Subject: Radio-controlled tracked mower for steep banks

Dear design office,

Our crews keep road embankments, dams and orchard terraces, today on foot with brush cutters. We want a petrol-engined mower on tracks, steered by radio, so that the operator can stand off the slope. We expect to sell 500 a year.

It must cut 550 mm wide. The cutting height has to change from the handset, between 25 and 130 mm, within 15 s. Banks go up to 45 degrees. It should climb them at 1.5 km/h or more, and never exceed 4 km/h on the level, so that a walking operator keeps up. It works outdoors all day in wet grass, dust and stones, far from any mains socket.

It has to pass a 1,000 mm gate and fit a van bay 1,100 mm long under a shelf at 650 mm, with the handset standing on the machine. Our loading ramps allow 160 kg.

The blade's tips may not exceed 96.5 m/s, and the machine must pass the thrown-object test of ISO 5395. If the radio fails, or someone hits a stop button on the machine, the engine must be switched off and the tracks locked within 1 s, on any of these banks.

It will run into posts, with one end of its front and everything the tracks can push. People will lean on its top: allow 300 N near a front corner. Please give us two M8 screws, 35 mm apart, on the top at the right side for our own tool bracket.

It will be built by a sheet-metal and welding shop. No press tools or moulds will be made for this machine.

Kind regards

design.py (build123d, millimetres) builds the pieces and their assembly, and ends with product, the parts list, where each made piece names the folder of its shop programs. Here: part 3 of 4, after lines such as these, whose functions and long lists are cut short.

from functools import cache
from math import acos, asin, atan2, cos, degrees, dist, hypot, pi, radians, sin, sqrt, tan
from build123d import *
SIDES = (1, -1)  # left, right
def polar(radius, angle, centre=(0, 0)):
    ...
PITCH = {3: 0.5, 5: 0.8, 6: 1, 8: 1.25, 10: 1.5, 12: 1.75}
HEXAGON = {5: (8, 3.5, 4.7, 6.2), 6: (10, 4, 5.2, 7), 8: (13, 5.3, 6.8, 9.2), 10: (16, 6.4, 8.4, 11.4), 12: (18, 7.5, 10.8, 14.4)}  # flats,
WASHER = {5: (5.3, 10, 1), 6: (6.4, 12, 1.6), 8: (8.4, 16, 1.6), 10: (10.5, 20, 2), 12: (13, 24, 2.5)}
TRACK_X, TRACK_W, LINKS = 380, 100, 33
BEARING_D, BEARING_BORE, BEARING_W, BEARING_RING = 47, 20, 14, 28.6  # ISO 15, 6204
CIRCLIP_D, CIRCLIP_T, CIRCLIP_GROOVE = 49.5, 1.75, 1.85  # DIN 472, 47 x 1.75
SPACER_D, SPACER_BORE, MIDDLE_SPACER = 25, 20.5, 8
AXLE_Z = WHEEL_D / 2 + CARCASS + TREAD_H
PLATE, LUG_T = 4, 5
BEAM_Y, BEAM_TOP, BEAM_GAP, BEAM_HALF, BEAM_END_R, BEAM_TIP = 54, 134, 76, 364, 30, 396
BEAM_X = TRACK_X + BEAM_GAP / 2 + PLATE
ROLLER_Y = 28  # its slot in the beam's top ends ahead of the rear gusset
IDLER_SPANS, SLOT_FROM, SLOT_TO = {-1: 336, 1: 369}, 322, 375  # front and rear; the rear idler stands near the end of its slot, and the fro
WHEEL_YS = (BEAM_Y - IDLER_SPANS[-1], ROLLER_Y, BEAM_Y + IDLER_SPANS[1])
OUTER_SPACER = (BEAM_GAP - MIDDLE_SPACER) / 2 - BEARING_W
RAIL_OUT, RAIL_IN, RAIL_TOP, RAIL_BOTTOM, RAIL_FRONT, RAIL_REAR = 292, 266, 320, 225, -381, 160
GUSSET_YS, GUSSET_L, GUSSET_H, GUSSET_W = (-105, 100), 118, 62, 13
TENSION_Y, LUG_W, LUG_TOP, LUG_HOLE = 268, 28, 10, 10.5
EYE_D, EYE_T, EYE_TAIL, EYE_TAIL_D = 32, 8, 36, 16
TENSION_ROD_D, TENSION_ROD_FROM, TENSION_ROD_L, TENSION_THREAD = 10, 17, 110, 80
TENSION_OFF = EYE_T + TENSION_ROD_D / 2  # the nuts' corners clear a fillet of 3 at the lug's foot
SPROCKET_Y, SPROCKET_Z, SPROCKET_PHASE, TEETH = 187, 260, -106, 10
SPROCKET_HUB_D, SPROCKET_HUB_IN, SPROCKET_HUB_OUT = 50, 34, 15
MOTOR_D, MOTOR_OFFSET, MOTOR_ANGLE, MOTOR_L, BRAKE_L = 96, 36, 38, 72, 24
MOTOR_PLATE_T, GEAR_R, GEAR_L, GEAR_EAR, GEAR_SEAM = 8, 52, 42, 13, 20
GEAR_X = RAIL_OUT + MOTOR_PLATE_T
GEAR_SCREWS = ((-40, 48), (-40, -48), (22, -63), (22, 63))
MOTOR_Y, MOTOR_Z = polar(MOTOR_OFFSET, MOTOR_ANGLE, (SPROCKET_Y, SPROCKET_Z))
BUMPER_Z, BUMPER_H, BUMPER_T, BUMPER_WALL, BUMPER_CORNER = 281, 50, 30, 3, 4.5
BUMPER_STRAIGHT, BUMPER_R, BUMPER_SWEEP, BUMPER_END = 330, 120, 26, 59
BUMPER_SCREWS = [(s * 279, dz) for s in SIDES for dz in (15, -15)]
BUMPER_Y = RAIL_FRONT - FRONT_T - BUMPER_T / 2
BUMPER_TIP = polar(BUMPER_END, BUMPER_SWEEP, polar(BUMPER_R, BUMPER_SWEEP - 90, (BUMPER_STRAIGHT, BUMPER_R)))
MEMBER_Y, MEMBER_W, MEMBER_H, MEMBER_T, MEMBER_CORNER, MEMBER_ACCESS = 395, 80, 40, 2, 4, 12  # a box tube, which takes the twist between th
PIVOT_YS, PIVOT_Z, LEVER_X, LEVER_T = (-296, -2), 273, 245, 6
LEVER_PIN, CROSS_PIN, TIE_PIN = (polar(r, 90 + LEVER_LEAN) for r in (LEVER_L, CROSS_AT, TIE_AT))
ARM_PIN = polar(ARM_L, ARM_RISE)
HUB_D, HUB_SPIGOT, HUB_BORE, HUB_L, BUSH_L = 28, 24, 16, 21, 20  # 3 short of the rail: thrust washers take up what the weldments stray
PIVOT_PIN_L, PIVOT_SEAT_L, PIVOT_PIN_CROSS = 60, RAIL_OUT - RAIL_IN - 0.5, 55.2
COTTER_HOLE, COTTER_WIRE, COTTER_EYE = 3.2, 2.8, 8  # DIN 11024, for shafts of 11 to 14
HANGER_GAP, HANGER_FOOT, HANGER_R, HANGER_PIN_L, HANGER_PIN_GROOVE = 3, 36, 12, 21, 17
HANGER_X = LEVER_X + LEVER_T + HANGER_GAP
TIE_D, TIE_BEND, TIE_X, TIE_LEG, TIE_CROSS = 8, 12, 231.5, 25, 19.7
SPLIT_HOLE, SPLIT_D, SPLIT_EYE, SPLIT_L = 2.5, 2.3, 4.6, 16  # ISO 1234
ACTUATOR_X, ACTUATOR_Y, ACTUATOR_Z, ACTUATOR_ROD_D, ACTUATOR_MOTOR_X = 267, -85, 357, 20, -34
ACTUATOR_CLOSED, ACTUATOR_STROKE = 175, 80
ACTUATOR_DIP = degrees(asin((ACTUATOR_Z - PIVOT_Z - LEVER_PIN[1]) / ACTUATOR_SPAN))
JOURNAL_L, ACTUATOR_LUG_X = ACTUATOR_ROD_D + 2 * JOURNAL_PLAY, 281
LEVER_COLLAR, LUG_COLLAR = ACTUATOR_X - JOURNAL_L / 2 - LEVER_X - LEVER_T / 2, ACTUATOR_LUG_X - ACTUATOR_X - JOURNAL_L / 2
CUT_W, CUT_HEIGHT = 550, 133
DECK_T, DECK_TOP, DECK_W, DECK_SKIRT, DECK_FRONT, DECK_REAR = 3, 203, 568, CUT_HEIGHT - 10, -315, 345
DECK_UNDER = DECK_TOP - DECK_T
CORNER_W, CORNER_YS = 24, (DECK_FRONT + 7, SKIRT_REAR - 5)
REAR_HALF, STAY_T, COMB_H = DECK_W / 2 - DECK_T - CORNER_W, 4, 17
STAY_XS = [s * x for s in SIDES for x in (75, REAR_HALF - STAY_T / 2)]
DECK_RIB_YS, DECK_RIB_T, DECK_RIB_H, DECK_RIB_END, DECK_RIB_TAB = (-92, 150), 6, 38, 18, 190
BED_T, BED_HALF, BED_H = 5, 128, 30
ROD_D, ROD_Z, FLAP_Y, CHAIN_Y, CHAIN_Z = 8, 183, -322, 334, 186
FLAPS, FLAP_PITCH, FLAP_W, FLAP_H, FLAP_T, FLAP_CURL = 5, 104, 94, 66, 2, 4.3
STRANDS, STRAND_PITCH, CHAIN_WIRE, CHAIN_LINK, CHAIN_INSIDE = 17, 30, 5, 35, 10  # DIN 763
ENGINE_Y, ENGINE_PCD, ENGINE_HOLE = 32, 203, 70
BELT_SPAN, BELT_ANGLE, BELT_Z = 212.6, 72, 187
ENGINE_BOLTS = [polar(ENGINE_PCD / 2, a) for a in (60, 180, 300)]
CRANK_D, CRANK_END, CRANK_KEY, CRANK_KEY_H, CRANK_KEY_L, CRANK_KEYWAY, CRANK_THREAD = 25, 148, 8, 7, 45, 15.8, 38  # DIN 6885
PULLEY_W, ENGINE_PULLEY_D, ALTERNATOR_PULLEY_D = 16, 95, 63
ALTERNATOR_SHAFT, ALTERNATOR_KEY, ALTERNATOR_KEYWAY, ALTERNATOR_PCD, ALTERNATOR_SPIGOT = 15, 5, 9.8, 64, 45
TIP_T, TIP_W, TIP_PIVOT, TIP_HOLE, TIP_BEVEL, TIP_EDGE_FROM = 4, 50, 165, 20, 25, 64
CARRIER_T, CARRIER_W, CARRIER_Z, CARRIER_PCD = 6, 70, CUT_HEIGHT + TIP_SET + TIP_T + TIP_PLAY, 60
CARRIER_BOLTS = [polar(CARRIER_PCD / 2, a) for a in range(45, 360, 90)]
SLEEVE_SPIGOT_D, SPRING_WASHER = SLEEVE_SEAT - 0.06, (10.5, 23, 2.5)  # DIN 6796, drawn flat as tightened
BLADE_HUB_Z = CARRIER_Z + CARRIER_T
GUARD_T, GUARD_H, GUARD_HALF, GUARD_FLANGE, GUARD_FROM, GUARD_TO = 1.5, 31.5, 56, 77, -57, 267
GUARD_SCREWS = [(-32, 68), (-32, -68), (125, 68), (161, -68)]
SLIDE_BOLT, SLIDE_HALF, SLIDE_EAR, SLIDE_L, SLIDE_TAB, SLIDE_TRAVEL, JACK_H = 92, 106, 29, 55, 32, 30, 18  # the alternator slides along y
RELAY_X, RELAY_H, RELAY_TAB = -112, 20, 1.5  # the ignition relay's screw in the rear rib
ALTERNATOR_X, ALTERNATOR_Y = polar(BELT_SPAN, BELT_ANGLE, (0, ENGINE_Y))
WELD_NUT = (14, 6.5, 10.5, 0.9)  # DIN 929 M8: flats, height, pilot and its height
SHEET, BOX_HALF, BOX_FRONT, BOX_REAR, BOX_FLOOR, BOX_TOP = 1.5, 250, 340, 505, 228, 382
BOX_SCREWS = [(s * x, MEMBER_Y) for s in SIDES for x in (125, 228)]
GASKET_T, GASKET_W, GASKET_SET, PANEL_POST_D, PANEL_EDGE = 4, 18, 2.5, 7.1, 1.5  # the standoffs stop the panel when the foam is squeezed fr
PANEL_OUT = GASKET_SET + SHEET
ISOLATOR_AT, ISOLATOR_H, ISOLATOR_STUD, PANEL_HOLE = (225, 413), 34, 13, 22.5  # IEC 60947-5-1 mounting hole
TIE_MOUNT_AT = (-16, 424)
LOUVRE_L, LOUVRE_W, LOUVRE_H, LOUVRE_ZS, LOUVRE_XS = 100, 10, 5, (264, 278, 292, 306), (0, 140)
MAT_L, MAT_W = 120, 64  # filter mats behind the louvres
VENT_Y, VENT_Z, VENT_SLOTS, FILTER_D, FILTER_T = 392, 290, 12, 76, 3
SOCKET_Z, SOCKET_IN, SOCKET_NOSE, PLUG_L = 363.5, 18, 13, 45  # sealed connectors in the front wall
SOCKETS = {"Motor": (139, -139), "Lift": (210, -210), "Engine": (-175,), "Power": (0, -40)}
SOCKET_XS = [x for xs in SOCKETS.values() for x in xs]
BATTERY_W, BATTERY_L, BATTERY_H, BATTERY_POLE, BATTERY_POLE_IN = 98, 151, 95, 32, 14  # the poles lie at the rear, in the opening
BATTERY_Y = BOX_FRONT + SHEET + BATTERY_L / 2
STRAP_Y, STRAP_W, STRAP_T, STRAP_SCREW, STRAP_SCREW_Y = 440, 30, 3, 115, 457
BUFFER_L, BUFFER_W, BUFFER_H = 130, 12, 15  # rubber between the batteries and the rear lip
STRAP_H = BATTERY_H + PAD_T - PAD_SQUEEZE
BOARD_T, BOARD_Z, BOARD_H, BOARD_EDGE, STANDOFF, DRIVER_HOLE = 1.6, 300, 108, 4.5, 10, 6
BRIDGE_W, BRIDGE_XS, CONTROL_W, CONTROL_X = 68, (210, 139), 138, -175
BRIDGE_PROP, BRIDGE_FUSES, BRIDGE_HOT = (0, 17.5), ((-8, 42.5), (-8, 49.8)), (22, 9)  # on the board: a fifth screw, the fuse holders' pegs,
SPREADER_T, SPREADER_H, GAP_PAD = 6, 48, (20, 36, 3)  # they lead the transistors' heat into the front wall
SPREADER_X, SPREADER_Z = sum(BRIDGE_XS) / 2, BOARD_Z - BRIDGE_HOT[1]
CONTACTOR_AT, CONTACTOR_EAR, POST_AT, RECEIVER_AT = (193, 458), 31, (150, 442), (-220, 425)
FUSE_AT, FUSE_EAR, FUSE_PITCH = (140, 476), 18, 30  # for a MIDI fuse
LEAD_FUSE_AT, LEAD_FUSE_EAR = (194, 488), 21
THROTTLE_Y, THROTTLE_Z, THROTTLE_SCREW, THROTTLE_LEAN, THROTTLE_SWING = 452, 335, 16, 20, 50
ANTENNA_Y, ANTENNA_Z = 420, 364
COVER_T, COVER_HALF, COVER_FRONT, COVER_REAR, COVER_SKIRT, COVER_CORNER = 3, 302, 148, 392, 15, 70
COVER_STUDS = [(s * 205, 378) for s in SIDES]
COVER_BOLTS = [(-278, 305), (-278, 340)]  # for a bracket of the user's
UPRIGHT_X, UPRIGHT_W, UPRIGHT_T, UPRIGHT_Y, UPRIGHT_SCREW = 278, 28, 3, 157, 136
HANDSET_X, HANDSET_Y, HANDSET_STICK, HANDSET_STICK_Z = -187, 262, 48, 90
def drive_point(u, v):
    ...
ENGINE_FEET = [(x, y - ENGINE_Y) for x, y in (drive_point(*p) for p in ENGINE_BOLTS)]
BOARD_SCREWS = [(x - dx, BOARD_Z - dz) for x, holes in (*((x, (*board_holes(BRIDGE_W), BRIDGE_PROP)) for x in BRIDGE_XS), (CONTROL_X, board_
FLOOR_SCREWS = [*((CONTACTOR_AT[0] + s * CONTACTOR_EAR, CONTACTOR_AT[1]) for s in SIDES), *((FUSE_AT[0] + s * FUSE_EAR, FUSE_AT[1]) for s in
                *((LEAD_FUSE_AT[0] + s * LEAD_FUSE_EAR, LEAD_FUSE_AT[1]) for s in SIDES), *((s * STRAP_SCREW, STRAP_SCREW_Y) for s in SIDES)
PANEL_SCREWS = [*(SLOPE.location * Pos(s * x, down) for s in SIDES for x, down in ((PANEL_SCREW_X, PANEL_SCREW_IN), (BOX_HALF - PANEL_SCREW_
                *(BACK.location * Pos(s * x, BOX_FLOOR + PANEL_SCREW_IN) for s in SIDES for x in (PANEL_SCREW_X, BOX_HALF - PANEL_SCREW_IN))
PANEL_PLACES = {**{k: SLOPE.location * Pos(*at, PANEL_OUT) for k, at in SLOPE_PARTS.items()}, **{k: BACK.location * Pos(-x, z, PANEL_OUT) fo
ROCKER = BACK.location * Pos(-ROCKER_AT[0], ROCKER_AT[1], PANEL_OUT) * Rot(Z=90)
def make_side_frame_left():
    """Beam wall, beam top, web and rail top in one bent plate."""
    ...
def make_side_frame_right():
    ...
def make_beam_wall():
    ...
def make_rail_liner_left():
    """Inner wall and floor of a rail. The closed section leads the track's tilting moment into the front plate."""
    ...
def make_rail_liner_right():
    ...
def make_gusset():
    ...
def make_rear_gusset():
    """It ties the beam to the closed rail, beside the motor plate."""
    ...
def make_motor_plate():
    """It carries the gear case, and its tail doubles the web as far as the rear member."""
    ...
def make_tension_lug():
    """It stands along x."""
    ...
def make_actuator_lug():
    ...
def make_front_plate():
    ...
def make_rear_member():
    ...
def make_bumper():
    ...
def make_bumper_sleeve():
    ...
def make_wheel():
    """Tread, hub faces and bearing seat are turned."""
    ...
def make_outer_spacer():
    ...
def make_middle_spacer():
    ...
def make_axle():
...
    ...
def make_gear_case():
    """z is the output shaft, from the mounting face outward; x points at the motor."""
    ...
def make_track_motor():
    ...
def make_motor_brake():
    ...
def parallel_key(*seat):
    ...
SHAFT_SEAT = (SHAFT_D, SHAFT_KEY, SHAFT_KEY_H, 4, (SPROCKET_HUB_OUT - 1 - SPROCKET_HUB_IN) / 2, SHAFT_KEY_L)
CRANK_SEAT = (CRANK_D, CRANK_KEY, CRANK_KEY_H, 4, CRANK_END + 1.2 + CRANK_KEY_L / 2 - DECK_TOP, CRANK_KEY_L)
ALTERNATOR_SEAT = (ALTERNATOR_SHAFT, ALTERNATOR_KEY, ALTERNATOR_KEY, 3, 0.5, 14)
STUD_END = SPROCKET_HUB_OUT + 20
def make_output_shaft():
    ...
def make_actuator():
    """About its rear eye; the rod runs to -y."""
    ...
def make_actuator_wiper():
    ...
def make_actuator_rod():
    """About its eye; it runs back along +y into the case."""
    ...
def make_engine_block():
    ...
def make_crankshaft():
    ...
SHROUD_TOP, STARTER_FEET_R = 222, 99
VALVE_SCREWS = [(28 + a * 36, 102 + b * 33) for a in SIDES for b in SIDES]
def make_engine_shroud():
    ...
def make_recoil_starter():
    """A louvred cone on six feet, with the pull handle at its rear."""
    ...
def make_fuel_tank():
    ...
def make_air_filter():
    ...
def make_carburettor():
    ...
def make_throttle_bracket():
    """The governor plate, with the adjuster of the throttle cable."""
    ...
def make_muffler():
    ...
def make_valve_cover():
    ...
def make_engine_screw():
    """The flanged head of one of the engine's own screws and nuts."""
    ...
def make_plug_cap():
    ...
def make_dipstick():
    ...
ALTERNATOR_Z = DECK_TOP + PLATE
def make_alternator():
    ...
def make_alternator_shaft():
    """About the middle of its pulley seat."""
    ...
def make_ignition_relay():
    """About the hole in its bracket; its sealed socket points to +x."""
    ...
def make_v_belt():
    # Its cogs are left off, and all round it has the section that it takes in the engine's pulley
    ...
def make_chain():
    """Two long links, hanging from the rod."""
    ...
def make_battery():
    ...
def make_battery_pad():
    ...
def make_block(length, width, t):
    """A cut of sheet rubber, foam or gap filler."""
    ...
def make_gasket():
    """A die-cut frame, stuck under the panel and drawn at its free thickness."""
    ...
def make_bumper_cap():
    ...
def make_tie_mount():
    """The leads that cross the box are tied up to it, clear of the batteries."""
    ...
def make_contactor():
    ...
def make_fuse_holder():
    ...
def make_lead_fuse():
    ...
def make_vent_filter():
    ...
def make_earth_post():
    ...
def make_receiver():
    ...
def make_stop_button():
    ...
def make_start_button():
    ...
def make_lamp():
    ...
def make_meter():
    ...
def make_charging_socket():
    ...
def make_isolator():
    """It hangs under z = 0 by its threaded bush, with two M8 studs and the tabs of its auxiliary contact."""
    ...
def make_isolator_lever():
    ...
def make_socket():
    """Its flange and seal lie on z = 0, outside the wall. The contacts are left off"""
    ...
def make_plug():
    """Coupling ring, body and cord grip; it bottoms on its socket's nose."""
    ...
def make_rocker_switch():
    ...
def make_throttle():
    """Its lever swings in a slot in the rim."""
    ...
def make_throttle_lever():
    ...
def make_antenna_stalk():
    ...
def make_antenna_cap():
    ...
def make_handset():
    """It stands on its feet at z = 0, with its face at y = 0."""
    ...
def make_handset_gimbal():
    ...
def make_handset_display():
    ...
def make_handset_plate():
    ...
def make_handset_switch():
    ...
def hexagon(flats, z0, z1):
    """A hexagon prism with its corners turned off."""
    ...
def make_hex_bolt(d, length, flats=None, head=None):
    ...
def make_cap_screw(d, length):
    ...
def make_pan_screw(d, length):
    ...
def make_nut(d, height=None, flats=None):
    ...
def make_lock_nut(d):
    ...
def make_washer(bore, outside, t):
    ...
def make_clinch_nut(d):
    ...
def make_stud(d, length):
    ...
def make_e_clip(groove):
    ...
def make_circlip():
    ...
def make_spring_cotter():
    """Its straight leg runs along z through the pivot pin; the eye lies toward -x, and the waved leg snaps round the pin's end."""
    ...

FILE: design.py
@cache
def make_split_pin():
    """It stands along z in a tie rod's end, with its legs bent round the rod. Its halves are drawn as one"""
    r, leg = TIE_D / 2, SPLIT_D / 2
    with BuildPart() as pin:
        with BuildSketch(Plane.YZ):
            Circle(r + leg)
            Circle(r, mode=Mode.SUBTRACT)
            Rectangle(2 * TIE_D, TIE_D, align=(Align.CENTER, Align.MIN), mode=Mode.SUBTRACT)
            with Locations((0, r + SPLIT_EYE / 2)):
                Circle(SPLIT_EYE / 2)
                Circle(SPLIT_EYE / 2 - leg, mode=Mode.SUBTRACT)
        extrude(amount=leg + 0.05, both=True)
        Cylinder(leg, TIE_D + leg)
    return pin.part


@cache
def make_weld_nut():
    flats, height, pilot, deep = WELD_NUT
    with BuildPart() as nut:
        add(hexagon(flats, 0, height))
        Cylinder(pilot / 2, deep, align=(Align.CENTER, Align.CENTER, Align.MAX))
        Hole(4)  # M8
    return nut.part


# Places

def outward(s, x, y, z):
    """On side s, with the piece's z pointing away from the middle and its x to the rear."""
    return Plane((s * x, y, z), x_dir=(0, 1, 0), z_dir=(s, 0, 0)).location


def inward(s, x, y, z):
    return Plane((s * x, y, z), x_dir=(0, 1, 0), z_dir=(-s, 0, 0)).location


def leaning(s, x, y, z, angle):
    """As outward, with the piece's x at that angle from the rear."""
    return Plane((s * x, y, z), x_dir=(0, *polar(1, angle)), z_dir=(s, 0, 0)).location


def down(x, y, z):
    return Pos(x, y, z) * Rot(X=180)


def forward(x, y, z):
    return Pos(x, y, z) * Rot(X=90)


def rearward(x, y, z):
    return Pos(x, y, z) * Rot(X=-90)


def on_drive(u, v, z):
    return Pos(*drive_point(u, v), z) * Rot(Z=BELT_ANGLE)


def on_wall(s, wall, y, way, off=0):
    """On the outer (1) or inner (-1) wall of a beam: z away from the wall, x toward the beam's middle."""
    return Plane((s * (TRACK_X + wall * (BEAM_X - TRACK_X + off)), y, AXLE_Z), x_dir=(0, -way, 0), z_dir=(s * wall, 0, 0)).location


def on_rod(s, wall, y, way):
    """On a tension rod's axis: z toward the beam's middle, x away from the wall."""
    return Plane((s * (TRACK_X + wall * (BEAM_X - TRACK_X + TENSION_OFF)), y, AXLE_Z), x_dir=(s * wall, 0, 0), z_dir=(0, -way, 0)).location


def actuator_place(s):
    return Pos(s * ACTUATOR_X, ACTUATOR_Y, ACTUATOR_Z) * Rot(X=ACTUATOR_DIP) * Rot(Y=90 - 90 * s)


WHEELS = [(s, y) for s in SIDES for y in WHEEL_YS]
IDLERS = [(s, way) for s in SIDES for way in (-1, 1)]
TENSIONERS = [(s, wall, way) for s, way in IDLERS for wall in (1, -1)]
CRANKS = [(s, y) for y in PIVOT_YS for s in SIDES]
ENGINE = Pos(0, ENGINE_Y, DECK_TOP)
HANDSET = Pos(HANDSET_X, HANDSET_Y, BOX_TOP + COVER_T)
ISOLATOR = Pos(*ISOLATOR_AT, BOX_TOP - SHEET)
STRAND_XS = [(k - (STRANDS - 1) / 2) * STRAND_PITCH for k in range(STRANDS)]
FLAP_XS = [(k - (FLAPS - 1) / 2) * FLAP_PITCH for k in range(FLAPS)]
LEVER_Y, LEVER_Z = PIVOT_YS[0] + LEVER_PIN[0], PIVOT_Z + LEVER_PIN[1]
LEVER_IN, LEVER_OUT, ARM_Z, TIE_Z = LEVER_X - LEVER_T / 2, LEVER_X + LEVER_T / 2, PIVOT_Z + ARM_PIN[1], PIVOT_Z + TIE_PIN[1]
EYES = [*(outward(s, LEVER_OUT, LEVER_Y, LEVER_Z) for s in SIDES), *(inward(s, ACTUATOR_LUG_X, ACTUATOR_Y, ACTUATOR_Z) for s in SIDES)]
EYE_ENDS = [place * Pos(Z=collar + JOURNAL_L) for place, collar in zip(EYES, (LEVER_COLLAR, LEVER_COLLAR, LUG_COLLAR, LUG_COLLAR))]
BEARING_ZS = (-MIDDLE_SPACER / 2 - BEARING_W, MIDDLE_SPACER / 2)
BOARD_Y = BOX_FRONT + STANDOFF
FLOOR_Z = BOX_FLOOR + SHEET
ALTERNATOR = Pos(ALTERNATOR_X, ALTERNATOR_Y, 0)
JACK_TIP = ALTERNATOR_Y - SLIDE_L
RELAY = rearward(RELAY_X, DECK_RIB_YS[1] + DECK_RIB_T / 2, DECK_TOP + RELAY_H)

if __name__ == "__main__":
    sprockets = [leaning(s, TRACK_X, SPROCKET_Y, SPROCKET_Z, SPROCKET_PHASE) for s in SIDES]
    gears = [leaning(s, GEAR_X, SPROCKET_Y, SPROCKET_Z, MOTOR_ANGLE) for s in SIDES]
    wheels = [outward(s, TRACK_X, y, AXLE_Z) for s, y in WHEELS]
    blade = Pos(0, ENGINE_Y, 0)
    alternator_pulley = ALTERNATOR * Pos(Z=BELT_Z)
    throttle = outward(1, BOX_HALF, THROTTLE_Y, THROTTLE_Z)
    antenna = outward(-1, BOX_HALF, ANTENNA_Y, ANTENNA_Z)
    assembly = Compound(children=[
        Pos() * make_side_frame_left(),  # Side frame left-1
        Pos() * make_side_frame_right(),  # Side frame right-1
        *[Pos(s * (TRACK_X - BEAM_GAP / 2 - PLATE / 2), 0, 0) * make_beam_wall() for s in SIDES],  # Beam wall
        Pos() * make_rail_liner_left(),  # Rail liner left-1
        Pos() * make_rail_liner_right(),  # Rail liner right-1
        *[down(s * UPRIGHT_X, UPRIGHT_SCREW, RAIL_TOP - PLATE) * make_clinch_nut(6) for s in SIDES],  # Rail clinch nut
        *[Pos(s * RAIL_OUT, GUSSET_YS[0], BEAM_TOP) * Rot(Z=90 - 90 * s) * make_gusset() for s in SIDES],  # Gusset
        *[Pos(s * RAIL_OUT, GUSSET_YS[1], BEAM_TOP) * Rot(Z=90 - 90 * s) * make_rear_gusset() for s in SIDES],  # Rear gusset
        *[Pos(s * (RAIL_OUT + MOTOR_PLATE_T / 2), 0, 0) * make_motor_plate() for s in SIDES],  # Motor plate
        *[on_rod(s, wall, BEAM_Y + way * TENSION_Y, way) * Pos(-TENSION_OFF, 0) * make_tension_lug() for s, wall, way in TENSIONERS],  # Tension lug
        *[Pos(s * (ACTUATOR_LUG_X + LEVER_T / 2), ACTUATOR_Y, ACTUATOR_Z) * make_actuator_lug() for s in SIDES],  # Actuator lug
        Pos(0, RAIL_FRONT, 0) * make_front_plate(),  # Front plate-1
        Pos(0, MEMBER_Y, BOX_FLOOR - MEMBER_H / 2) * make_rear_member(),  # Rear member-1
        Pos(0, BUMPER_Y, BUMPER_Z) * make_bumper(),  # Bumper-1
        *[Plane((s * BUMPER_TIP[0], BUMPER_Y + BUMPER_TIP[1], BUMPER_Z), x_dir=(0, 0, 1), z_dir=polar(1, 90 - s * (90 - BUMPER_SWEEP))).location * make_bumper_cap() for s in SIDES],  # Bumper cap
        *[forward(x, BUMPER_Y + BUMPER_T / 2, BUMPER_Z + dz) * make_bumper_sleeve() for x, dz in BUMPER_SCREWS],  # Bumper sleeve
        *[forward(x, BUMPER_Y - BUMPER_T / 2, BUMPER_Z + dz) * make_washer(*WASHER[8]) for x, dz in BUMPER_SCREWS],  # Bumper washer
        *[forward(x, BUMPER_Y - BUMPER_T / 2 - WASHER[8][2], BUMPER_Z + dz) * make_cap_screw(8, 40) for x, dz in BUMPER_SCREWS],  # Bumper screw

        *[place * make_wheel() for place in wheels],  # Wheel
        *[place * Pos(Z=z) * make_washer(BEARING_RING + 0.1, BEARING_D, BEARING_W) for place in wheels for z in BEARING_ZS],  # Bearing outer ring
        *[place * Pos(Z=z) * make_washer(BEARING_BORE, BEARING_RING, BEARING_W) for place in wheels for z in BEARING_ZS],  # Bearing inner ring
        *[place * Pos(Z=MIDDLE_SPACER / 2 + BEARING_W + CIRCLIP_GROOVE - CIRCLIP_T) * make_circlip() for place in wheels],  # Circlip
        *[place * Pos(Z=-MIDDLE_SPACER / 2) * make_middle_spacer() for place in wheels],  # Middle spacer
        *[place * Pos(Z=z) * make_outer_spacer() for place in wheels for z in (-BEAM_GAP / 2, BEAM_GAP / 2 - OUTER_SPACER)],  # Outer spacer
        *[place * make_axle() for place in wheels],  # Axle
        *[on_wall(s, wall, BEAM_Y + way * IDLER_SPANS[way], way) * make_tensioner_eye() for s, wall, way in TENSIONERS],  # Tensioner eye

        *[on_rod(s, wall, BEAM_Y + way * (IDLER_SPANS[way] - TENSION_ROD_FROM), way) * make_tension_rod() for s, wall, way in TENSIONERS],  # Tension rod
        *[on_rod(s, wall, BEAM_Y + way * TENSION_Y, way) * Rot(Z=30) * Pos(Z=z) * make_nut(10) for s, wall, way in TENSIONERS for z in (-LUG_T / 2 - HEXAGON[10][2], LUG_T / 2)],  # Tension nut
        *[on_wall(s, 1, BEAM_Y + way * IDLER_SPANS[way], way, EYE_T) * make_hex_bolt(12, 120) for s, way in IDLERS],  # Idler bolt
        *[on_wall(s, -1, BEAM_Y + way * IDLER_SPANS[way], way, EYE_T) * make_lock_nut(12) for s, way in IDLERS],  # Idler nut
        *[on_wall(s, wall, ROLLER_Y, 1) * make_washer(*WASHER[12]) for s in SIDES for wall in (1, -1)],  # Roller washer
        *[on_wall(s, 1, ROLLER_Y, 1, WASHER[12][2]) * make_hex_bolt(12, 110) for s in SIDES],  # Roller bolt
        *[on_wall(s, -1, ROLLER_Y, 1, WASHER[12][2]) * make_lock_nut(12) for s in SIDES],  # Roller nut

        *[place * make_gear_case() for place in gears],  # Gear case
        *[inward(s, GEAR_X, MOTOR_Y, MOTOR_Z) * make_track_motor() for s in SIDES],  # Track motor
        *[inward(s, GEAR_X - MOTOR_L, MOTOR_Y, MOTOR_Z) * Rot(Z=90 + 90 * s) * make_motor_brake() for s in SIDES],  # Motor brake
        *[place * make_output_shaft() for place in sprockets],  # Output shaft
        *[place * Pos(u, v, GEAR_EAR) * make_cap_screw(8, 25) for place in gears for u, v in GEAR_SCREWS],  # Gear case screw, thread lock
        *[place * parallel_key(*SHAFT_SEAT) for place in sprockets],  # Sprocket key
        *[place * make_sprocket() for place in sprockets],  # Sprocket
        *[place * Pos(Z=SPROCKET_HUB_OUT) * make_washer(13, 37, 3) for place in sprockets],  # Sprocket washer
        *[place * Pos(Z=SPROCKET_HUB_OUT + 3) * make_lock_nut(12) for place in sprockets],  # Sprocket nut
        *[Pos(s * TRACK_X, 0, 0) * make_track() for s in SIDES],  # Track

        *[Pos(s * LEVER_X, PIVOT_YS[0], PIVOT_Z) * make_lift_lever() for s in SIDES],  # Lift lever
        *[Pos(s * LEVER_X, PIVOT_YS[1], PIVOT_Z) * make_rear_crank() for s in SIDES],  # Rear crank
        outward(1, -LEVER_IN, PIVOT_YS[0] + CROSS_PIN[0], PIVOT_Z + CROSS_PIN[1]) * make_cross_tube(),  # Cross tube-1
        *[outward(s, LEVER_IN, y, PIVOT_Z) * make_crank_hub() for s, y in CRANKS],  # Crank hub
        *[outward(s, LEVER_IN + HUB_L - BUSH_L, y, PIVOT_Z) * make_washer(12, HUB_BORE, BUSH_L) for s, y in CRANKS],  # Crank bush
        *[inward(s, RAIL_IN - 0.25, y, PIVOT_Z) * make_washer(*WASHER[12]) for s, y in CRANKS],  # Thrust washer
        *[outward(s, RAIL_OUT, y, PIVOT_Z) * Rot(Z=90) * make_pivot_pin() for s, y in CRANKS],  # Pivot pin
        *[inward(s, LEVER_IN - 0.5, y, PIVOT_Z) * make_washer(*WASHER[12]) for s, y in CRANKS],  # Pivot washer
        *[Pos(s * (RAIL_OUT - PIVOT_PIN_CROSS), y, PIVOT_Z) * Rot(Z=90 - 90 * s) * make_spring_cotter() for s, y in CRANKS],  # Ring pin
        *[Pos(s * TIE_X, sum(PIVOT_YS) / 2 + TIE_PIN[0], TIE_Z) * Rot(Z=90 - 90 * s) * make_tie_rod() for s in SIDES],  # Tie rod
        *[outward(s, LEVER_OUT + 0.05, y + TIE_PIN[0], TIE_Z) * make_washer(*WASHER[8]) for s, y in CRANKS],  # Tie rod washer
        *[Pos(s * (TIE_X + TIE_CROSS), y + TIE_PIN[0], TIE_Z) * make_split_pin() for s, y in CRANKS],  # Tie rod pin
        *[actuator_place(s) * make_actuator() for s in SIDES],  # Actuator
        *[actuator_place(s) * make_actuator_wiper() for s in SIDES],  # Actuator wiper
        *[Pos(s * ACTUATOR_X, LEVER_Y, LEVER_Z) * Rot(X=ACTUATOR_DIP) * make_actuator_rod() for s in SIDES],  # Actuator rod
        *[place * make_eye_sleeve() for place in EYES[:2]],  # Eye sleeve
        *[place * make_lug_sleeve() for place in EYES[2:]],  # Lug sleeve
        *[place * make_washer(*WASHER[8]) for place in EYE_ENDS],  # Eye washer
        *[place * Pos(Z=WASHER[8][2]) * make_cap_screw(8, 50) for place in EYE_ENDS],  # Eye screw
        *[place * down(0, 0, -LEVER_T) * make_lock_nut(8) for place in EYES],  # Eye nut

        Pos() * make_deck(),  # Deck-1
        Pos(0, ENGINE_Y, DECK_UNDER) * make_deck_baffle(),  # Deck baffle-1
        Pos(Z=DECK_SKIRT) * make_deck_sill(),  # Deck sill-1
        *[Pos(x, 0, 0) * make_sill_stay() for x in STAY_XS],  # Sill stay
        *[Pos(s * (DECK_W / 2 - DECK_T), y, DECK_UNDER) * Rot(Z=90 - 90 * s) * make_deck_corner() for y in CORNER_YS for s in SIDES],  # Deck corner
        Pos(0, DECK_RIB_YS[0], DECK_TOP) * make_front_rib(),  # Front rib-1
        Pos(0, DECK_RIB_YS[1], DECK_TOP) * make_rear_rib(),  # Rear rib-1
        ENGINE * make_engine_bed(),  # Engine bed-1
        *[down(ALTERNATOR_X + s * SLIDE_BOLT, ALTERNATOR_Y, DECK_UNDER) * make_weld_nut() for s in SIDES],  # Slide nut
        *[Pos(s * HANGER_X, y + ARM_PIN[0], ARM_Z) * make_deck_hanger() for s, y in CRANKS],  # Deck hanger
        *[inward(s, LEVER_IN - 0.5, y + ARM_PIN[0], ARM_Z) * make_hanger_pin() for s, y in CRANKS],  # Hanger pin
        *[leaning(s, LEVER_IN - 0.4 + HANGER_PIN_GROOVE, y + ARM_PIN[0], ARM_Z, -90) * make_e_clip(9) for s, y in CRANKS],  # Hanger clip
        *[outward(s, LEVER_OUT + 0.25, y + ARM_PIN[0], ARM_Z) * make_washer(*WASHER[12]) for s, y in CRANKS],  # Hanger washer
        *[outward(s, HANGER_X + LEVER_T / 2 + 0.25, y + ARM_PIN[0], ARM_Z) * make_washer(12, 18, 1) for s, y in CRANKS],  # Hanger shim
        *[Pos(x, FLAP_Y, ROD_Z) * make_flap() for x in FLAP_XS],  # Flap
        outward(1, 0, FLAP_Y, ROD_Z) * make_flap_rod(),  # Flap rod-1
        *[inward(s, DECK_W / 2 - DECK_T - 0.25, FLAP_Y, ROD_Z) * make_flap_spacer() for s in SIDES],  # Flap spacer
        *[outward(s, DECK_W / 2, FLAP_Y, ROD_Z) * make_lock_nut(8) for s in SIDES],  # Flap rod nut
        *[Pos(x, CHAIN_Y, CHAIN_Z) * make_chain() for x in STRAND_XS],  # Chain
        outward(1, 0, CHAIN_Y, CHAIN_Z) * make_chain_rod(),  # Chain rod-1
        *[outward(s, REAR_HALF, CHAIN_Y, CHAIN_Z) * make_lock_nut(8) for s in SIDES],  # Chain rod nut

        ENGINE * make_engine_block(),  # Engine block-1
        ENGINE * make_crankshaft(),  # Crankshaft-1
        ENGINE * make_engine_shroud(),  # Engine shroud-1
        ENGINE * Pos(Z=SHROUD_TOP) * make_recoil_starter(),  # Recoil starter-1
        ENGINE * make_fuel_tank(),  # Fuel tank-1
        ENGINE * make_air_filter(),  # Air filter-1
        ENGINE * make_carburettor(),  # Carburettor-1
        ENGINE * make_throttle_bracket(),  # Throttle bracket-1
        ENGINE * make_muffler(),  # Muffler-1
        ENGINE * make_valve_cover(),  # Valve cover-1
        ENGINE * make_plug_cap(),  # Plug cap-1
        ENGINE * make_dipstick(),  # Dipstick-1
        *[ENGINE * place * make_engine_screw() for place in (*(Pos(*polar(STARTER_FEET_R, a), SHROUD_TOP + 6.5) for a in (-90, 30, 150)), *(forward(x, -208.5, z) for x, z in VALVE_SCREWS), outward(1, 154, -186, 102), forward(-43, -200, 70), Pos(-108, -123, 150))],  # Engine screw
        *[down(*drive_point(u, v), DECK_UNDER) * make_washer(*WASHER[8]) for u, v in ENGINE_BOLTS],  # Engine washer
        *[down(*drive_point(u, v), DECK_UNDER - WASHER[8][2]) * make_hex_bolt(8, 25) for u, v in ENGINE_BOLTS],  # Engine bolt, thread lock
        ENGINE * parallel_key(*CRANK_SEAT),  # Crankshaft key-1
        blade * Pos(Z=BELT_Z) * make_engine_pulley(),  # Engine pulley-1
        blade * Pos(Z=BLADE_HUB_Z) * make_blade_hub(),  # Blade hub-1
        blade * Pos(Z=CARRIER_Z) * Rot(Z=90) * make_blade_carrier(),  # Blade carrier-1
        *[blade * down(*at, CARRIER_Z) * make_hex_bolt(8, 25) for at in CARRIER_BOLTS],  # Carrier bolt, thread lock
        down(0, ENGINE_Y, CARRIER_Z) * make_washer(10, 36, 3),  # Blade washer-1
        down(0, ENGINE_Y, CARRIER_Z - 3) * make_hex_bolt(9.525, 38, 14.3, 6),  # Blade bolt-1
        *[Pos(0, ENGINE_Y + s * TIP_PIVOT, CUT_HEIGHT) * Rot(Z=90 * s) * make_blade_tip() for s in SIDES],  # Blade tip
        *[Pos(0, ENGINE_Y + s * TIP_PIVOT, CARRIER_Z) * make_tip_sleeve() for s in SIDES],  # Tip sleeve
        *[Pos(0, ENGINE_Y + s * TIP_PIVOT, BLADE_HUB_Z) * make_washer(*SPRING_WASHER) for s in SIDES],  # Tip washer
        *[Pos(0, ENGINE_Y + s * TIP_PIVOT, BLADE_HUB_Z + SPRING_WASHER[2]) * make_hex_bolt(10, 16) for s in SIDES],  # Tip bolt, thread lock

        ALTERNATOR * Pos(Z=DECK_TOP) * make_alternator_plate(),  # Alternator plate-1
        ALTERNATOR * Pos(Z=ALTERNATOR_Z) * make_alternator(),  # Alternator-1
        alternator_pulley * make_alternator_shaft(),  # Alternator shaft-1
        *[ALTERNATOR * down(*polar(ALTERNATOR_PCD / 2, a), DECK_TOP) * make_cap_screw(6, 16) for a in range(45, 360, 90)],  # Alternator screw, thread lock
        alternator_pulley * parallel_key(*ALTERNATOR_SEAT),  # Alternator key-1
        alternator_pulley * make_alternator_pulley(),  # Alternator pulley-1
        alternator_pulley * down(0, 0, -PULLEY_W / 2) * make_washer(6.6, 22, 2),  # Pulley washer-1
        alternator_pulley * down(0, 0, -PULLEY_W / 2 - 2) * make_hex_bolt(6, 16),  # Pulley bolt, thread lock-1
        *[ALTERNATOR * Pos(s * SLIDE_BOLT, 0, ALTERNATOR_Z) * make_washer(*WASHER[8]) for s in SIDES],  # Slide washer
        *[ALTERNATOR * Pos(s * SLIDE_BOLT, 0, ALTERNATOR_Z + WASHER[8][2]) * make_hex_bolt(8, 20) for s in SIDES],  # Slide bolt
        forward(ALTERNATOR_X, JACK_TIP - 60, DECK_TOP + JACK_H) * make_hex_bolt(10, 60),  # Jack screw-1
        *[forward(ALTERNATOR_X, DECK_RIB_YS[1], DECK_TOP + JACK_H) * Pos(Z=z) * make_nut(10) for z in (-DECK_RIB_T / 2 - HEXAGON[10][2], DECK_RIB_T / 2)],  # Jack nut
        on_drive(0, 0, BELT_Z) * make_v_belt(),  # V-belt-1
        on_drive(0, 0, DECK_UNDER) * make_belt_guard(),  # Belt guard-1
        *[on_drive(u, v, DECK_TOP) * make_clinch_nut(6) for u, v in GUARD_SCREWS],  # Guard clinch nut
        *[down(*drive_point(u, v), DECK_UNDER - GUARD_T) * make_hex_bolt(6, 12) for u, v in GUARD_SCREWS],  # Guard bolt, thread lock
        RELAY * make_ignition_relay(),  # Ignition relay-1
        RELAY * Pos(Z=RELAY_TAB) * make_hex_bolt(6, 16),  # Relay bolt-1
        RELAY * down(0, 0, -DECK_RIB_T) * make_lock_nut(6),  # Relay nut-1

        Pos() * make_box_shell(),  # Box shell-1
        Pos() * make_box_end_left(),  # Box end left-1
        Pos() * make_box_end_right(),  # Box end right-1
        *[inward(s, BOX_HALF - SHEET, VENT_Y, VENT_Z) * make_vent_filter() for s in SIDES],  # Vent filter
        *[Pos(x, y, FLOOR_Z) * make_clinch_nut(6) for x, y in BOX_SCREWS],  # Box clinch nut
        *[down(x, y, BOX_FLOOR - MEMBER_T) * make_cap_screw(6, 10) for x, y in BOX_SCREWS],  # Box screw, thread lock
        *[down(x, y, BOX_FLOOR) * make_clinch_nut(5) for x, y in (*FLOOR_SCREWS, POST_AT)],  # Floor clinch nut
        *[Pos(x, y, FLOOR_Z + (STRAP_T if abs(x) == STRAP_SCREW else 4)) * make_pan_screw(5, 8) for x, y in FLOOR_SCREWS],  # Floor screw, thread lock
        *[place * Pos(Z=-SHEET) * make_washer(5, PANEL_POST_D, PANEL_OUT) for place in PANEL_SCREWS],  # Panel standoff
        *[place * Pos(Z=PANEL_OUT) * make_pan_screw(5, 8) for place in PANEL_SCREWS],  # Panel screw, thread lock
        *[rearward(x, BOX_FRONT, z) * make_washer(3, 4.2, STANDOFF) for x, z in BOARD_SCREWS],  # Standoff
        rearward(SPREADER_X, BOX_FRONT + SHEET, SPREADER_Z) * make_heat_spreader(),  # Heat spreader-1
        *[rearward(x + s * BRIDGE_HOT[0], BOX_FRONT + SHEET + SPREADER_T, SPREADER_Z) * make_block(*GAP_PAD) for x in BRIDGE_XS for s in SIDES],  # Gap pad
        *[rearward(x, BOARD_Y, BOARD_Z) * Rot(Z=180) * make_bridge_board() for x in BRIDGE_XS],  # Bridge board
        rearward(CONTROL_X, BOARD_Y, BOARD_Z) * Rot(Z=180) * make_control_board(),  # Control board-1
        *[rearward(x, BOARD_Y + BOARD_T, z) * make_pan_screw(3, 8) for x, z in BOARD_SCREWS],  # Board screw
        *[forward(x, BOX_FRONT, SOCKET_Z) * make_socket() for x in SOCKETS["Motor"]],  # Motor socket
        *[forward(x, BOX_FRONT, SOCKET_Z) * make_socket() for x in SOCKETS["Lift"]],  # Lift socket
        *[forward(x, BOX_FRONT, SOCKET_Z) * make_socket() for x in SOCKETS["Engine"]],  # Engine socket
        *[forward(x, BOX_FRONT, SOCKET_Z) * make_socket() for x in SOCKETS["Power"]],  # Power socket
        *[forward(x, BOX_FRONT, SOCKET_Z) * make_plug() for x in SOCKETS["Motor"]],  # Motor plug
        *[forward(x, BOX_FRONT, SOCKET_Z) * make_plug() for x in SOCKETS["Lift"]],  # Lift plug
        *[forward(x, BOX_FRONT, SOCKET_Z) * make_plug() for x in SOCKETS["Engine"]],  # Engine plug
        *[forward(x, BOX_FRONT, SOCKET_Z) * make_plug() for x in SOCKETS["Power"]],  # Power plug
        *[rearward(x, BOX_FRONT + SHEET, SOCKET_Z) * make_nut(22, 5, 27) for x in SOCKET_XS],  # Socket nut
        *[Pos(s * BATTERY_W / 2, BATTERY_Y, FLOOR_Z) * make_battery() for s in SIDES],  # Battery
        Pos(0, STRAP_Y, FLOOR_Z) * make_battery_strap(),  # Battery strap-1
        Pos(0, STRAP_Y, FLOOR_Z + STRAP_H) * make_battery_pad(),  # Battery pad-1
        forward(0, BOX_REAR - SHEET, FLOOR_Z + SHEET + BUFFER_H / 2) * make_block(BUFFER_L, BUFFER_H, BUFFER_W),  # Battery buffer-1
        down(*TIE_MOUNT_AT, BOX_TOP - SHEET) * make_tie_mount(),  # Tie mount-1
        down(*TIE_MOUNT_AT, BOX_TOP - SHEET - 3) * make_pan_screw(5, 12),  # Tie mount screw-1
        Pos(*TIE_MOUNT_AT, BOX_TOP) * make_lock_nut(5),  # Tie mount nut-1
        Pos(*CONTACTOR_AT, FLOOR_Z) * make_contactor(),  # Contactor-1
        Pos(*FUSE_AT, FLOOR_Z) * make_fuse_holder(),  # Fuse-1
        Pos(*LEAD_FUSE_AT, FLOOR_Z) * make_lead_fuse(),  # Lead fuse-1
        Pos(*POST_AT, FLOOR_Z) * make_earth_post(),  # Earth post-1
        Pos(*RECEIVER_AT, FLOOR_Z) * make_receiver(),  # Receiver-1
        throttle * make_throttle(),  # Throttle-1
        throttle * Rot(Z=90 + THROTTLE_LEAN) * make_throttle_lever(),  # Throttle lever-1
        *[inward(1, BOX_HALF - SHEET, THROTTLE_Y + s * THROTTLE_SCREW, THROTTLE_Z) * make_pan_screw(5, 10) for s in SIDES],  # Throttle screw
        antenna * make_antenna_stalk(),  # Antenna-1
        antenna * make_antenna_cap(),  # Antenna cap-1
        antenna * down(0, 0, -SHEET) * make_nut(6.35, 2.5, 8),  # Antenna nut-1
        ISOLATOR * make_isolator(),  # Isolator-1
        ISOLATOR * Pos(Z=SHEET) * make_nut(22, 5, 30),  # Isolator nut-1
        ISOLATOR * Pos(Z=10) * make_isolator_lever(),  # Isolator lever-1
        ISOLATOR * Pos(Z=18) * make_pan_screw(3, 8),  # Isolator screw-1
        Pos() * make_panel(),  # Panel-1
        Pos() * make_gasket(),  # Gasket-1
        *[forward(x, BOX_REAR + GASKET_SET, sum(LOUVRE_ZS) / len(LOUVRE_ZS)) * make_block(MAT_L, MAT_W, FILTER_T) for x in LOUVRE_XS],  # Louvre filter
        PANEL_PLACES["Stop button"] * make_stop_button(),  # Stop button-1
        PANEL_PLACES["Meter"] * make_meter(),  # Meter-1
        PANEL_PLACES["Charging socket"] * make_charging_socket(),  # Charging socket-1
        PANEL_PLACES["Start button"] * make_start_button(),  # Start button-1
        PANEL_PLACES["Lamp"] * make_lamp(),  # Lamp-1
        *[place * down(0, 0, -SHEET) * make_nut(22, 5, 27) for place in PANEL_PLACES.values()],  # Panel nut
        ROCKER * make_rocker_switch(),  # Rocker switch-1

        Pos(Z=BOX_TOP) * make_cover(),  # Cover-1
        *[Pos(s * UPRIGHT_X, 0, RAIL_TOP) * make_upright() for s in SIDES],  # Upright
        *[Pos(s * UPRIGHT_X, UPRIGHT_SCREW, RAIL_TOP + UPRIGHT_T) * make_washer(*WASHER[6]) for s in SIDES],  # Upright washer
        *[Pos(s * UPRIGHT_X, UPRIGHT_SCREW, RAIL_TOP + UPRIGHT_T + WASHER[6][2]) * make_hex_bolt(6, 16) for s in SIDES],  # Upright bolt, thread lock
        *[down(x, y, BOX_TOP + COVER_T) * make_stud(5, 12) for x, y in COVER_STUDS],  # Cover stud
        *[down(x, y, BOX_TOP - SHEET) * make_lock_nut(5) for x, y in COVER_STUDS],  # Cover nut
        *[Pos(x, y, BOX_TOP + COVER_T) * make_washer(*WASHER[8]) for x, y in COVER_BOLTS],  # Bracket washer
        *[Pos(x, y, BOX_TOP + COVER_T + WASHER[8][2]) * make_hex_bolt(8, 16) for x, y in COVER_BOLTS],  # Bracket bolt
        *[down(x, y, BOX_TOP) * make_lock_nut(8) for x, y in COVER_BOLTS],  # Bracket nut

        HANDSET * make_handset(),  # Handset-1
        *[HANDSET * forward(s * HANDSET_STICK, 0, HANDSET_STICK_Z) * make_handset_gimbal() for s in SIDES],  # Handset gimbal
        HANDSET * make_handset_display(),  # Handset display-1
        HANDSET * make_handset_plate(),  # Handset plate-1
        *[HANDSET * forward(s * 52, 0, 125) * make_handset_switch() for s in SIDES],  # Handset switch
    ])

    def some(name, *numbers):
        return [f"{name}-{n}" for n in numbers]

    def first(name, count):
        return some(name, *range(1, count + 1))

    def made(material, finish, *names, **more):
        return {name: {"folder": name.lower().replace(" ", "_"), "material": material, "finish": finish, **more} for name in names}

    def bought(name, *pieces, **more):
        return {piece: {"bought": name, **more} for piece in pieces}

    def unit(name, *parts):
        return {piece: {"bought": name, "finish": finish, "material": material, "grams": grams, **(more[0] if more else {})} for piece, finish, material, grams, *more in parts}

    def thread(male, d, pitch, start, end):
        return {"male": male, "d": d, "pitch": pitch, "from": list(start), "to": list(end)}

    def axial(male, d, pitch, z0, z1, at=(0, 0)):
        return {"threads": [thread(male, d, pitch, (*at, z0), (*at, z1))]}

    def tapped(d, points, z0, z1):
        return {"threads": [thread(False, d, PITCH[d], (*p, z0), (*p, z1)) for p in points]}

    def put(copies, way=None, travel=None, **more):
        return {"put": [copies] if isinstance(copies, str) else list(copies), **({"from": list(way), "travel": travel} if way else {}), **more}

    def group(name, steps):
        return {"group": name, "steps": steps}

    RED, BLACK, ZINC, STEEL, SHEET_STEEL, CUT_STEEL = "#d4102c paint", "#121214 paint", "zinc steel", "mild steel S235", "steel DC01", "free-cutting steel 11SMnPb30"
    DARK, ALLOY = "#34353f plastic", "aluminium"
    pieces = {
        **made(STEEL, RED, "Side frame left", "Side frame right", "Beam wall", "Rail liner left", "Rail liner right", "Gusset", "Rear gusset", "Motor plate", "Tension lug", "Actuator lug", "Front plate", "Rear member", "Cover"),
        **made(SHEET_STEEL, RED, "Box shell", "Box end left", "Box end right", "Panel", "Upright"),
        **made(STEEL, BLACK, "Bumper", "Bumper sleeve", "Lift lever", "Rear crank", "Cross tube", "Crank hub", "Deck", "Deck baffle", "Deck sill", "Sill stay", "Deck corner", "Front rib", "Rear rib", "Engine bed", "Deck hanger", "Alternator plate"),
        **made(SHEET_STEEL, BLACK, "Flap", "Belt guard"),
        **made(STEEL, ZINC, "Tensioner eye", "Outer spacer", "Middle spacer", "Flap spacer", "Battery strap"),
        **made(STEEL, ZINC, "Tension rod", **axial(True, 10, 1.5, TENSION_ROD_L, TENSION_ROD_L - TENSION_THREAD)),
        **made(CUT_STEEL, ZINC, "Pivot pin", "Hanger pin", "Engine pulley", "Alternator pulley", "Blade hub"),
        **made("steel C45", ZINC, "Axle", "Flap rod", "Chain rod", "Eye sleeve", "Lug sleeve"),
        **made("alloy steel 42CrMo4", ZINC, "Tie rod"),
        **made("alloy steel 42CrMo4", "blackened steel", "Tip sleeve"),
        **made("cast iron", "#26262a paint", "Wheel"),
        **made("ductile iron", "#26262a paint", "Sprocket"),
        **made("structural steel S355", "blackened steel", "Blade carrier"),  # phosphated: the sleeves and the hub clamp on bare metal
        **made("aluminium 5052-H32", ALLOY, "Heat spreader"),
        **made("wear steel 450 HB", BLACK, "Blade tip"),
        **made("FR4", "green plastic", "Bridge board", "Control board"),

        **unit("rubber track 100 x 60 x 33 links, steel cords and core bars", ("Track", "#383944 rubber", "rubber NR", 7150)),
        **unit("gear motor 58 N m at 54 rpm, 75 rpm free on 28 V: brushed 24 V 350 W 3000 rpm with suppression capacitors, spur gearbox 56:1, spring-applied brake 140 N m at the output",
               ("Gear case", "#77777c paint", ALLOY, 2000), ("Track motor", "#2c2c30 paint", "steel", 2700), ("Motor brake", "#1c1c1e paint", "steel", 950),
               ("Output shaft", "steel", "steel", 420, axial(True, 12, 1.75, STUD_END, SPROCKET_HUB_OUT - 1))),
        **unit(f"linear actuator 24 V 30 W, 1000 N, {ACTUATOR_STROKE} mm stroke, {ACTUATOR_CLOSED} mm closed, 12 mm eyes, self-locking screw, two limit switches, IP65", ("Actuator", "#e4e4e8 paint", ALLOY, 800), ("Actuator wiper", "black plastic", "PA6", 10), ("Actuator rod", "chrome", "stainless steel 304", 180)),
        **unit("petrol engine 224 cc 7.5 hp OHV, vertical shaft 25 mm, with 24 V starter motor, its solenoid under a boot, and recoil starter",
               ("Engine block", "#5c5a58 paint", ALLOY, 11400, tapped(8, ENGINE_FEET, BED_T, BED_T + 19)),
               ("Crankshaft", "steel", "steel", 800, axial(False, 9.525, 25.4 / 24, CRANK_END - DECK_TOP, CRANK_END - DECK_TOP + CRANK_THREAD)),
               ("Engine shroud", DARK, "PA6", 600), ("Recoil starter", "#24252c plastic", "PA6", 600), ("Fuel tank", "#1e1e22 plastic", "HDPE", 500), ("Air filter", DARK, "PP", 400),
               ("Carburettor", "#66666c paint", ALLOY, 350), ("Throttle bracket", ZINC, "steel", 70), ("Muffler", "#1e1f24 paint", "steel", 1100), ("Valve cover", "#9a9aa4 paint", ALLOY, 180), ("Plug cap", "steel", "steel", 40), ("Dipstick", "#1e1e22 plastic", "PA6", 60),
               ("Engine screw", ZINC, "steel", 3)),
        **unit("alternator 28 V 900 W with rectifier and regulator", ("Alternator", "#66666a paint", ALLOY, 3220, tapped(6, [polar(ALTERNATOR_PCD / 2, a) for a in range(45, 360, 90)], 0, 14)),
               ("Alternator shaft", "steel", "steel", 180, axial(False, 6, 1, 1 - PULLEY_W / 2, 18 - PULLEY_W / 2))),
        **unit("cogged V-belt XPZ 662", ("V-belt", "black rubber", "rubber CR", 45)),
        **unit("long-link chain DIN 763 5 mm, two links", ("Chain", ZINC, "steel", 30)),
        **unit("sealed lead-acid battery 12 V 12 Ah", ("Battery", "#202022 plastic", "ABS", 3800)),
        **unit("self-adhesive EPDM foam strip 20 x 3", ("Battery pad", "black rubber", "EPDM foam", 2)),
        **unit("self-adhesive EPDM foam strip 15 x 12, firm", ("Battery buffer", "black rubber", "EPDM foam", 7)),
        **unit("die-cut gasket, self-adhesive closed-cell EPDM foam 4 thick", ("Gasket", "black rubber", "EPDM foam", 13)),
        **unit("insulating thermal gap pad 20 x 36 x 3, 3 W/m K", ("Gap pad", "#8a93a6 rubber", "silicone", 6)),
        **unit("self-adhesive water-repellent filter mat 120 x 64 x 3", ("Louvre filter", "black rubber", "PU foam", 1)),
        **unit("cable tie mount for an M5 screw", ("Tie mount", "black plastic", "PA6", 1.5)),
        **unit("ribbed tube insert 50 x 30", ("Bumper cap", "black plastic", "HDPE", 9)),

        **unit("contactor 24 V coil, 100 A, with coil diode", ("Contactor", "black plastic", "PBT-GF30", 260)),
        **unit("sealed relay 24 V 1.8 W with coil diode, NC contact 20 A, on a bracket, with its socket", ("Ignition relay", "black plastic", "PBT-GF30", 50)),
        **unit("fuse 100 A in a covered MIDI holder", ("Fuse", "black plastic", "PA6", 50)),
        **unit("blade fuse 15 A in a splash-proof holder", ("Lead fuse", "black plastic", "PA6", 20)),
        **unit("self-adhesive water-repellent filter mat 76 x 3", ("Vent filter", "black rubber", "PU foam", 1)),
        **unit("insulated terminal post M6, M5 foot", ("Earth post", "black plastic", "PBT-GF30", 14, axial(True, 5, 0.8, 0, -6))),
        **unit("radio receiver 2.4 GHz 7 channels 5 V, with failsafe", ("Receiver", "black plastic", "ABS", 15)),
        **unit("antenna 2.4 GHz with SMA bulkhead", ("Antenna", "brass", "brass", 20, axial(True, 6.35, 25.4 / 36, 0, -10)), ("Antenna cap", "black plastic", "TPE", 8)),
        **unit("SMA bulkhead nut 1/4-36", ("Antenna nut", "brass", "brass", 0.5, axial(False, 6.35, 25.4 / 36, 0, 2.5))),
        **unit("throttle control with friction pivot, brass inserts and Bowden cable", ("Throttle", "#1e1e22 plastic", "PA6", 70, tapped(5, [(s * THROTTLE_SCREW, 0) for s in SIDES], 0, 9.5)), ("Throttle lever", "#1e1e22 plastic", "PA6", 25)),
        **{k: v for name, what, finish in (("Stop button", "emergency stop button 22 mm, twist release, NC 10 A", "red plastic"), ("Meter", "voltmeter 8 to 60 V, 22 mm", "black plastic"),
                                           ("Charging socket", "charging socket 29 V 5 A with cap, 22 mm", "black plastic"), ("Start button", "push button 22 mm, NO 10 A", "green plastic"), ("Lamp", "signal lamp 24 V 0.5 W, 22 mm", "red plastic"))
           for k, v in unit(what, (name, finish, "PA6", 40, axial(True, 22, 1, 0, -14))).items()},
        **unit("panel nut M22 x 1", *((name, "black plastic", "PA6", 2, axial(False, 22, 1, 0, 5)) for name in ("Panel nut", "Socket nut"))),
        **unit("battery isolator switch 100 A, M8 studs, with auxiliary contact 15 A", ("Isolator", ZINC, "steel", 190, {"threads": [thread(True, 22, 1, (0, 0, 9), (0, 0, 0)), thread(False, 3, PITCH[3], (0, 0, 15), (0, 0, 8))]})),
        **unit("sealing nut M22 x 1", ("Isolator nut", "chrome", "brass", 16, axial(False, 22, 1, 0, 5))),
        **unit("lever for a 7 mm square spindle", ("Isolator lever", "chrome", "zinc", 15)),
        **{k: v for name, what in (("Motor", "2 poles 50 A and 2 poles 5 A"), ("Lift", "2 poles 10 A"), ("Engine", "2 poles 10 A, coded"), ("Power", "1 pole 120 A, coded plus or minus")) for k, v in (
            *unit(f"circular bulkhead socket IP67, 22 mm, {what}", (f"{name} socket", "black plastic", "PA6", 14, {"threads": [thread(True, 22, 1, (0, 0, 0), (0, 0, -8)), thread(True, 20, 1.5, (0, 0, SOCKET_NOSE), (0, 0, 3))]})).items(),
            *unit(f"keyed circular plug IP67 with cord grip, {what}", (f"{name} plug", "black plastic", "PA6", 22, axial(False, 20, 1.5, 5, SOCKET_NOSE))).items())},
        **unit("radio handset 2.4 GHz 7 channels", ("Handset", "#e6e2ee plastic", "ABS", 480), ("Handset gimbal", "black plastic", "ABS", 20), ("Handset display", "#4a4658 plastic", "PC", 15),
               ("Handset plate", "#2c3a54 plastic", "ABS", 5), ("Handset switch", "#3c4660 plastic", "ABS", 3)),
        **unit("sintered bronze bush ISO 2795 12 x 16 x 20", ("Crank bush", "bronze", "sintered bronze", 12)),
        **unit("circlip DIN 472 47 x 1.75", ("Circlip", "blackened steel", "spring steel", 8)),
        **unit(f"spring cotter DIN 11024 {COTTER_HOLE}", ("Ring pin", ZINC, "spring steel", 5)),
        **unit(f"split pin ISO 1234 {SPLIT_HOLE} x {SPLIT_L}", ("Tie rod pin", ZINC, "steel", 0.8, {"set": True})),
        **unit("parallel key DIN 6885 A 8 x 7 x 45", ("Crankshaft key", "steel", "steel C45", 19), ("Sprocket key", "steel", "steel C45", 19)),
        **unit("parallel key DIN 6885 A 5 x 5 x 14", ("Alternator key", "steel", "steel C45", 3)),
        **unit("shim ring DIN 988 12 x 18 x 1", ("Hanger shim", ZINC, "steel", 1)),
        **unit("washer ISO 7093 12", ("Sprocket washer", ZINC, "steel", 22)),
        **unit("washer ISO 7094 6", ("Pulley washer", ZINC, "steel", 5)),
        **unit("cupped blade washer 10 x 36 x 3", ("Blade washer", ZINC, "spring steel", 22)),
        **unit("conical spring washer DIN 6796 10", ("Tip washer", "blackened steel", "spring steel", 6)),
        **unit("hexagon bolt ISO 4017 M10 x 16, class 10.9", ("Tip bolt, thread lock", ZINC, "steel", 20, axial(True, 10, 1.5, 0, -16))),
        **unit("hexagon weld nut DIN 929 M8", ("Slide nut", BLACK, "mild steel S235", 6, axial(False, 8, 1.25, -WELD_NUT[3], WELD_NUT[1]))),
        **unit("hexagon bolt 3/8-24 UNF x 1 1/2, grade 8", ("Blade bolt", ZINC, "steel", 29, axial(True, 9.525, 25.4 / 24, 0, -38))),
        **unit("ball bearing 6204-2RS, 20 x 47 x 14", ("Bearing outer ring", "steel", "bearing steel 100Cr6", 76), ("Bearing inner ring", "steel", "bearing steel 100Cr6", 32)),
        **bought("ISO4762 M8x40", "Bumper screw", finish=ZINC), **bought("ISO4762 M8x25", "Gear case screw, thread lock"), **bought("ISO4762 M6x16", "Alternator screw, thread lock"),
        **bought("ISO4017 M12x120", "Idler bolt"), **bought("ISO4017 M12x110", "Roller bolt"), **bought("ISO4017 M10x60", "Jack screw"), **bought("ISO4017 M8x25", "Engine bolt, thread lock", "Carrier bolt, thread lock"), **bought("ISO4017 M8x20", "Slide bolt"),
        **bought("ISO4762 M8x50", "Eye screw", finish=ZINC), **bought("ISO4762 M6x10", "Box screw, thread lock"), **bought("ISO4017 M8x16", "Bracket bolt"),
        **bought("ISO4017 M6x16", "Pulley bolt, thread lock", "Upright bolt, thread lock", "Relay bolt"), **bought("ISO4017 M6x12", "Guard bolt, thread lock"),
        **bought("ISO7045 M5x8", "Floor screw, thread lock", "Panel screw, thread lock"), **bought("ISO7045 M5x10", "Throttle screw"), **bought("ISO7045 M5x12", "Tie mount screw"), **bought("ISO7045 M3x8", "Board screw", "Isolator screw"),
        **bought("ISO4032 M10", "Tension nut", "Jack nut"),
        **bought("ISO7040 M12", "Sprocket nut", "Idler nut", "Roller nut"), **bought("ISO7040 M8", "Eye nut", "Flap rod nut", "Chain rod nut", "Bracket nut"), **bought("ISO7040 M6", "Relay nut"), **bought("ISO7040 M5", "Cover nut", "Tie mount nut"),
        **bought("ISO7089 M12", "Roller washer", "Pivot washer", "Thrust washer", "Hanger washer"), **bought("ISO7089 M8", "Bumper washer", "Slide washer", "Tie rod washer", "Eye washer", "Engine washer", "Bracket washer"), **bought("ISO7089 M6", "Upright washer"),
        **bought("DIN6799 9", "Hanger clip"),
        **bought("CLINCH M6", "Rail clinch nut", "Guard clinch nut", "Box clinch nut"), **bought("CLINCH M5", "Floor clinch nut"), **bought("STANDOFF M3x10", "Standoff"), **bought("STANDOFF M5x4", "Panel standoff"), **bought("STUD M5x12", "Cover stud", finish=RED),
        **bought("SWITCH rocker", "Rocker switch"),
    }

    X, Y, Z = [1, 0, 0], [0, 1, 0], [0, 0, 1]
    UNDER, FRONT = [0, 0, -1], [0, -1, 0]
    NAMED = list(enumerate(zip(SIDES, ("left", "right")), 1))
    WHEEL_NAMES = [f"{side} {wheel}" for side in ("left", "right") for wheel in ("front idler", "roller", "rear idler")]
    ENGINE_PARTS = [f"{name}-1" for name in ("Engine block", "Engine shroud", "Recoil starter", "Fuel tank", "Air filter", "Carburettor", "Throttle bracket", "Muffler", "Valve cover", "Plug cap", "Dipstick")] + first("Engine screw", 10)
    HANDSET_PARTS = ["Handset-1", *first("Handset gimbal", 2), "Handset display-1", "Handset plate-1", *first("Handset switch", 2)]
    ROD_WAY = [0, *polar(-1, ACTUATOR_DIP)]
    PANEL_POSTS = {"Box shell-1": some("Panel standoff", 1, 4, 7, 9), "Box end left-1": some("Panel standoff", 2, 3, 10), "Box end right-1": some("Panel standoff", 5, 6, 8)}
    SOCKET_PARTS, PLUGS = ([copy for name, xs in SOCKETS.items() for copy in first(f"{name} {kind}", len(xs))] for kind in ("socket", "plug"))

    bodies = {
        "frame": ["Side frame left-1"],
        **{f"{side} sprocket": [f"{name}-{n}" for name in ("Sprocket", "Output shaft", "Sprocket key", "Sprocket washer", "Sprocket nut")] for n, (s, side) in NAMED},
        **{name: [f"Wheel-{n}", f"Circlip-{n}", *some("Bearing outer ring", 2 * n - 1, 2 * n)] for n, name in enumerate(WHEEL_NAMES, 1)},
        "lift lever": ["Cross tube-1", *(c for name in ("Lift lever", "Crank hub", "Crank bush", "Eye sleeve", "Eye washer", "Eye screw", "Eye nut") for c in first(name, 2))],
        **{f"{side} crank": [f"Rear crank-{n}", f"Crank hub-{n + 2}", f"Crank bush-{n + 2}"] for n, (s, side) in NAMED},
        **{f"{side} tie rod": [f"Tie rod-{n}", *some("Tie rod washer", n, n + 2), *some("Tie rod pin", n, n + 2)] for n, (s, side) in NAMED},
        **{f"{side} actuator": [f"Actuator-{n}", f"Actuator wiper-{n}"] for n, (s, side) in NAMED},
        **{f"{side} actuator rod": [f"Actuator rod-{n}"] for n, (s, side) in NAMED},
        "deck": ["Deck-1", "Deck baffle-1", "Deck sill-1", "Front rib-1", "Rear rib-1", "Engine bed-1", *ENGINE_PARTS, *(c for name, count in (
            ("Sill stay", 4), ("Deck corner", 4), ("Deck hanger", 4), ("Hanger pin", 4), ("Hanger washer", 4), ("Hanger shim", 4), ("Hanger clip", 4), ("Flap rod", 1), ("Flap spacer", 2), ("Flap rod nut", 2), ("Chain rod", 1), ("Chain rod nut", 2), ("Engine washer", 3), ("Engine bolt, thread lock", 3),
            ("Alternator plate", 1), ("Alternator", 1), ("Alternator screw, thread lock", 4), ("Slide washer", 2), ("Slide bolt", 2), ("Slide nut", 2), ("Jack screw", 1), ("Jack nut", 2), ("V-belt", 1), ("Belt guard", 1),
            ("Guard clinch nut", 4), ("Guard bolt, thread lock", 4), ("Ignition relay", 1), ("Relay bolt", 1), ("Relay nut", 1)) for c in first(name, count))],
        "blade": [*(f"{name}-1" for name in ("Crankshaft", "Crankshaft key", "Engine pulley", "Blade hub", "Blade carrier", "Blade washer", "Blade bolt")), *first("Carrier bolt, thread lock", 4),
                  *(c for name in ("Tip sleeve", "Tip washer", "Tip bolt, thread lock") for c in first(name, 2))],
        **{f"blade tip {n}": [f"Blade tip-{n}"] for n in (1, 2)},
        "alternator rotor": [f"{name}-1" for name in ("Alternator shaft", "Alternator key", "Alternator pulley", "Pulley washer", "Pulley bolt, thread lock")],
        **{f"flap {n}": [f"Flap-{n}"] for n in range(1, FLAPS + 1)},
        **{f"chain {n}": [f"Chain-{n}"] for n in range(1, STRANDS + 1)},
        "throttle lever": ["Throttle lever-1"],
    }

    joins = [  # The welds are MIG fillets, but for the bumper's.
        *([f"Side frame {side}-1", other, "weld"] for n, (s, side) in NAMED for other in (
            f"Beam wall-{n}", f"Rail liner {side}-1", f"Motor plate-{n}", f"Actuator lug-{n}", f"Gusset-{n}", f"Rear gusset-{n}", *some("Tension lug", 4 * n - 3, 4 * n - 1), "Front plate-1", "Rear member-1")),
        *([f"Rail liner {side}-1", "Front plate-1", "weld"] for side in ("left", "right")),
        *([f"Beam wall-{n}", lug, "weld"] for n in (1, 2) for lug in some("Tension lug", 4 * n - 2, 4 * n)),
        *([f"Tensioner eye-{n}", f"Tension rod-{n}", "weld"] for n in range(1, 9)),
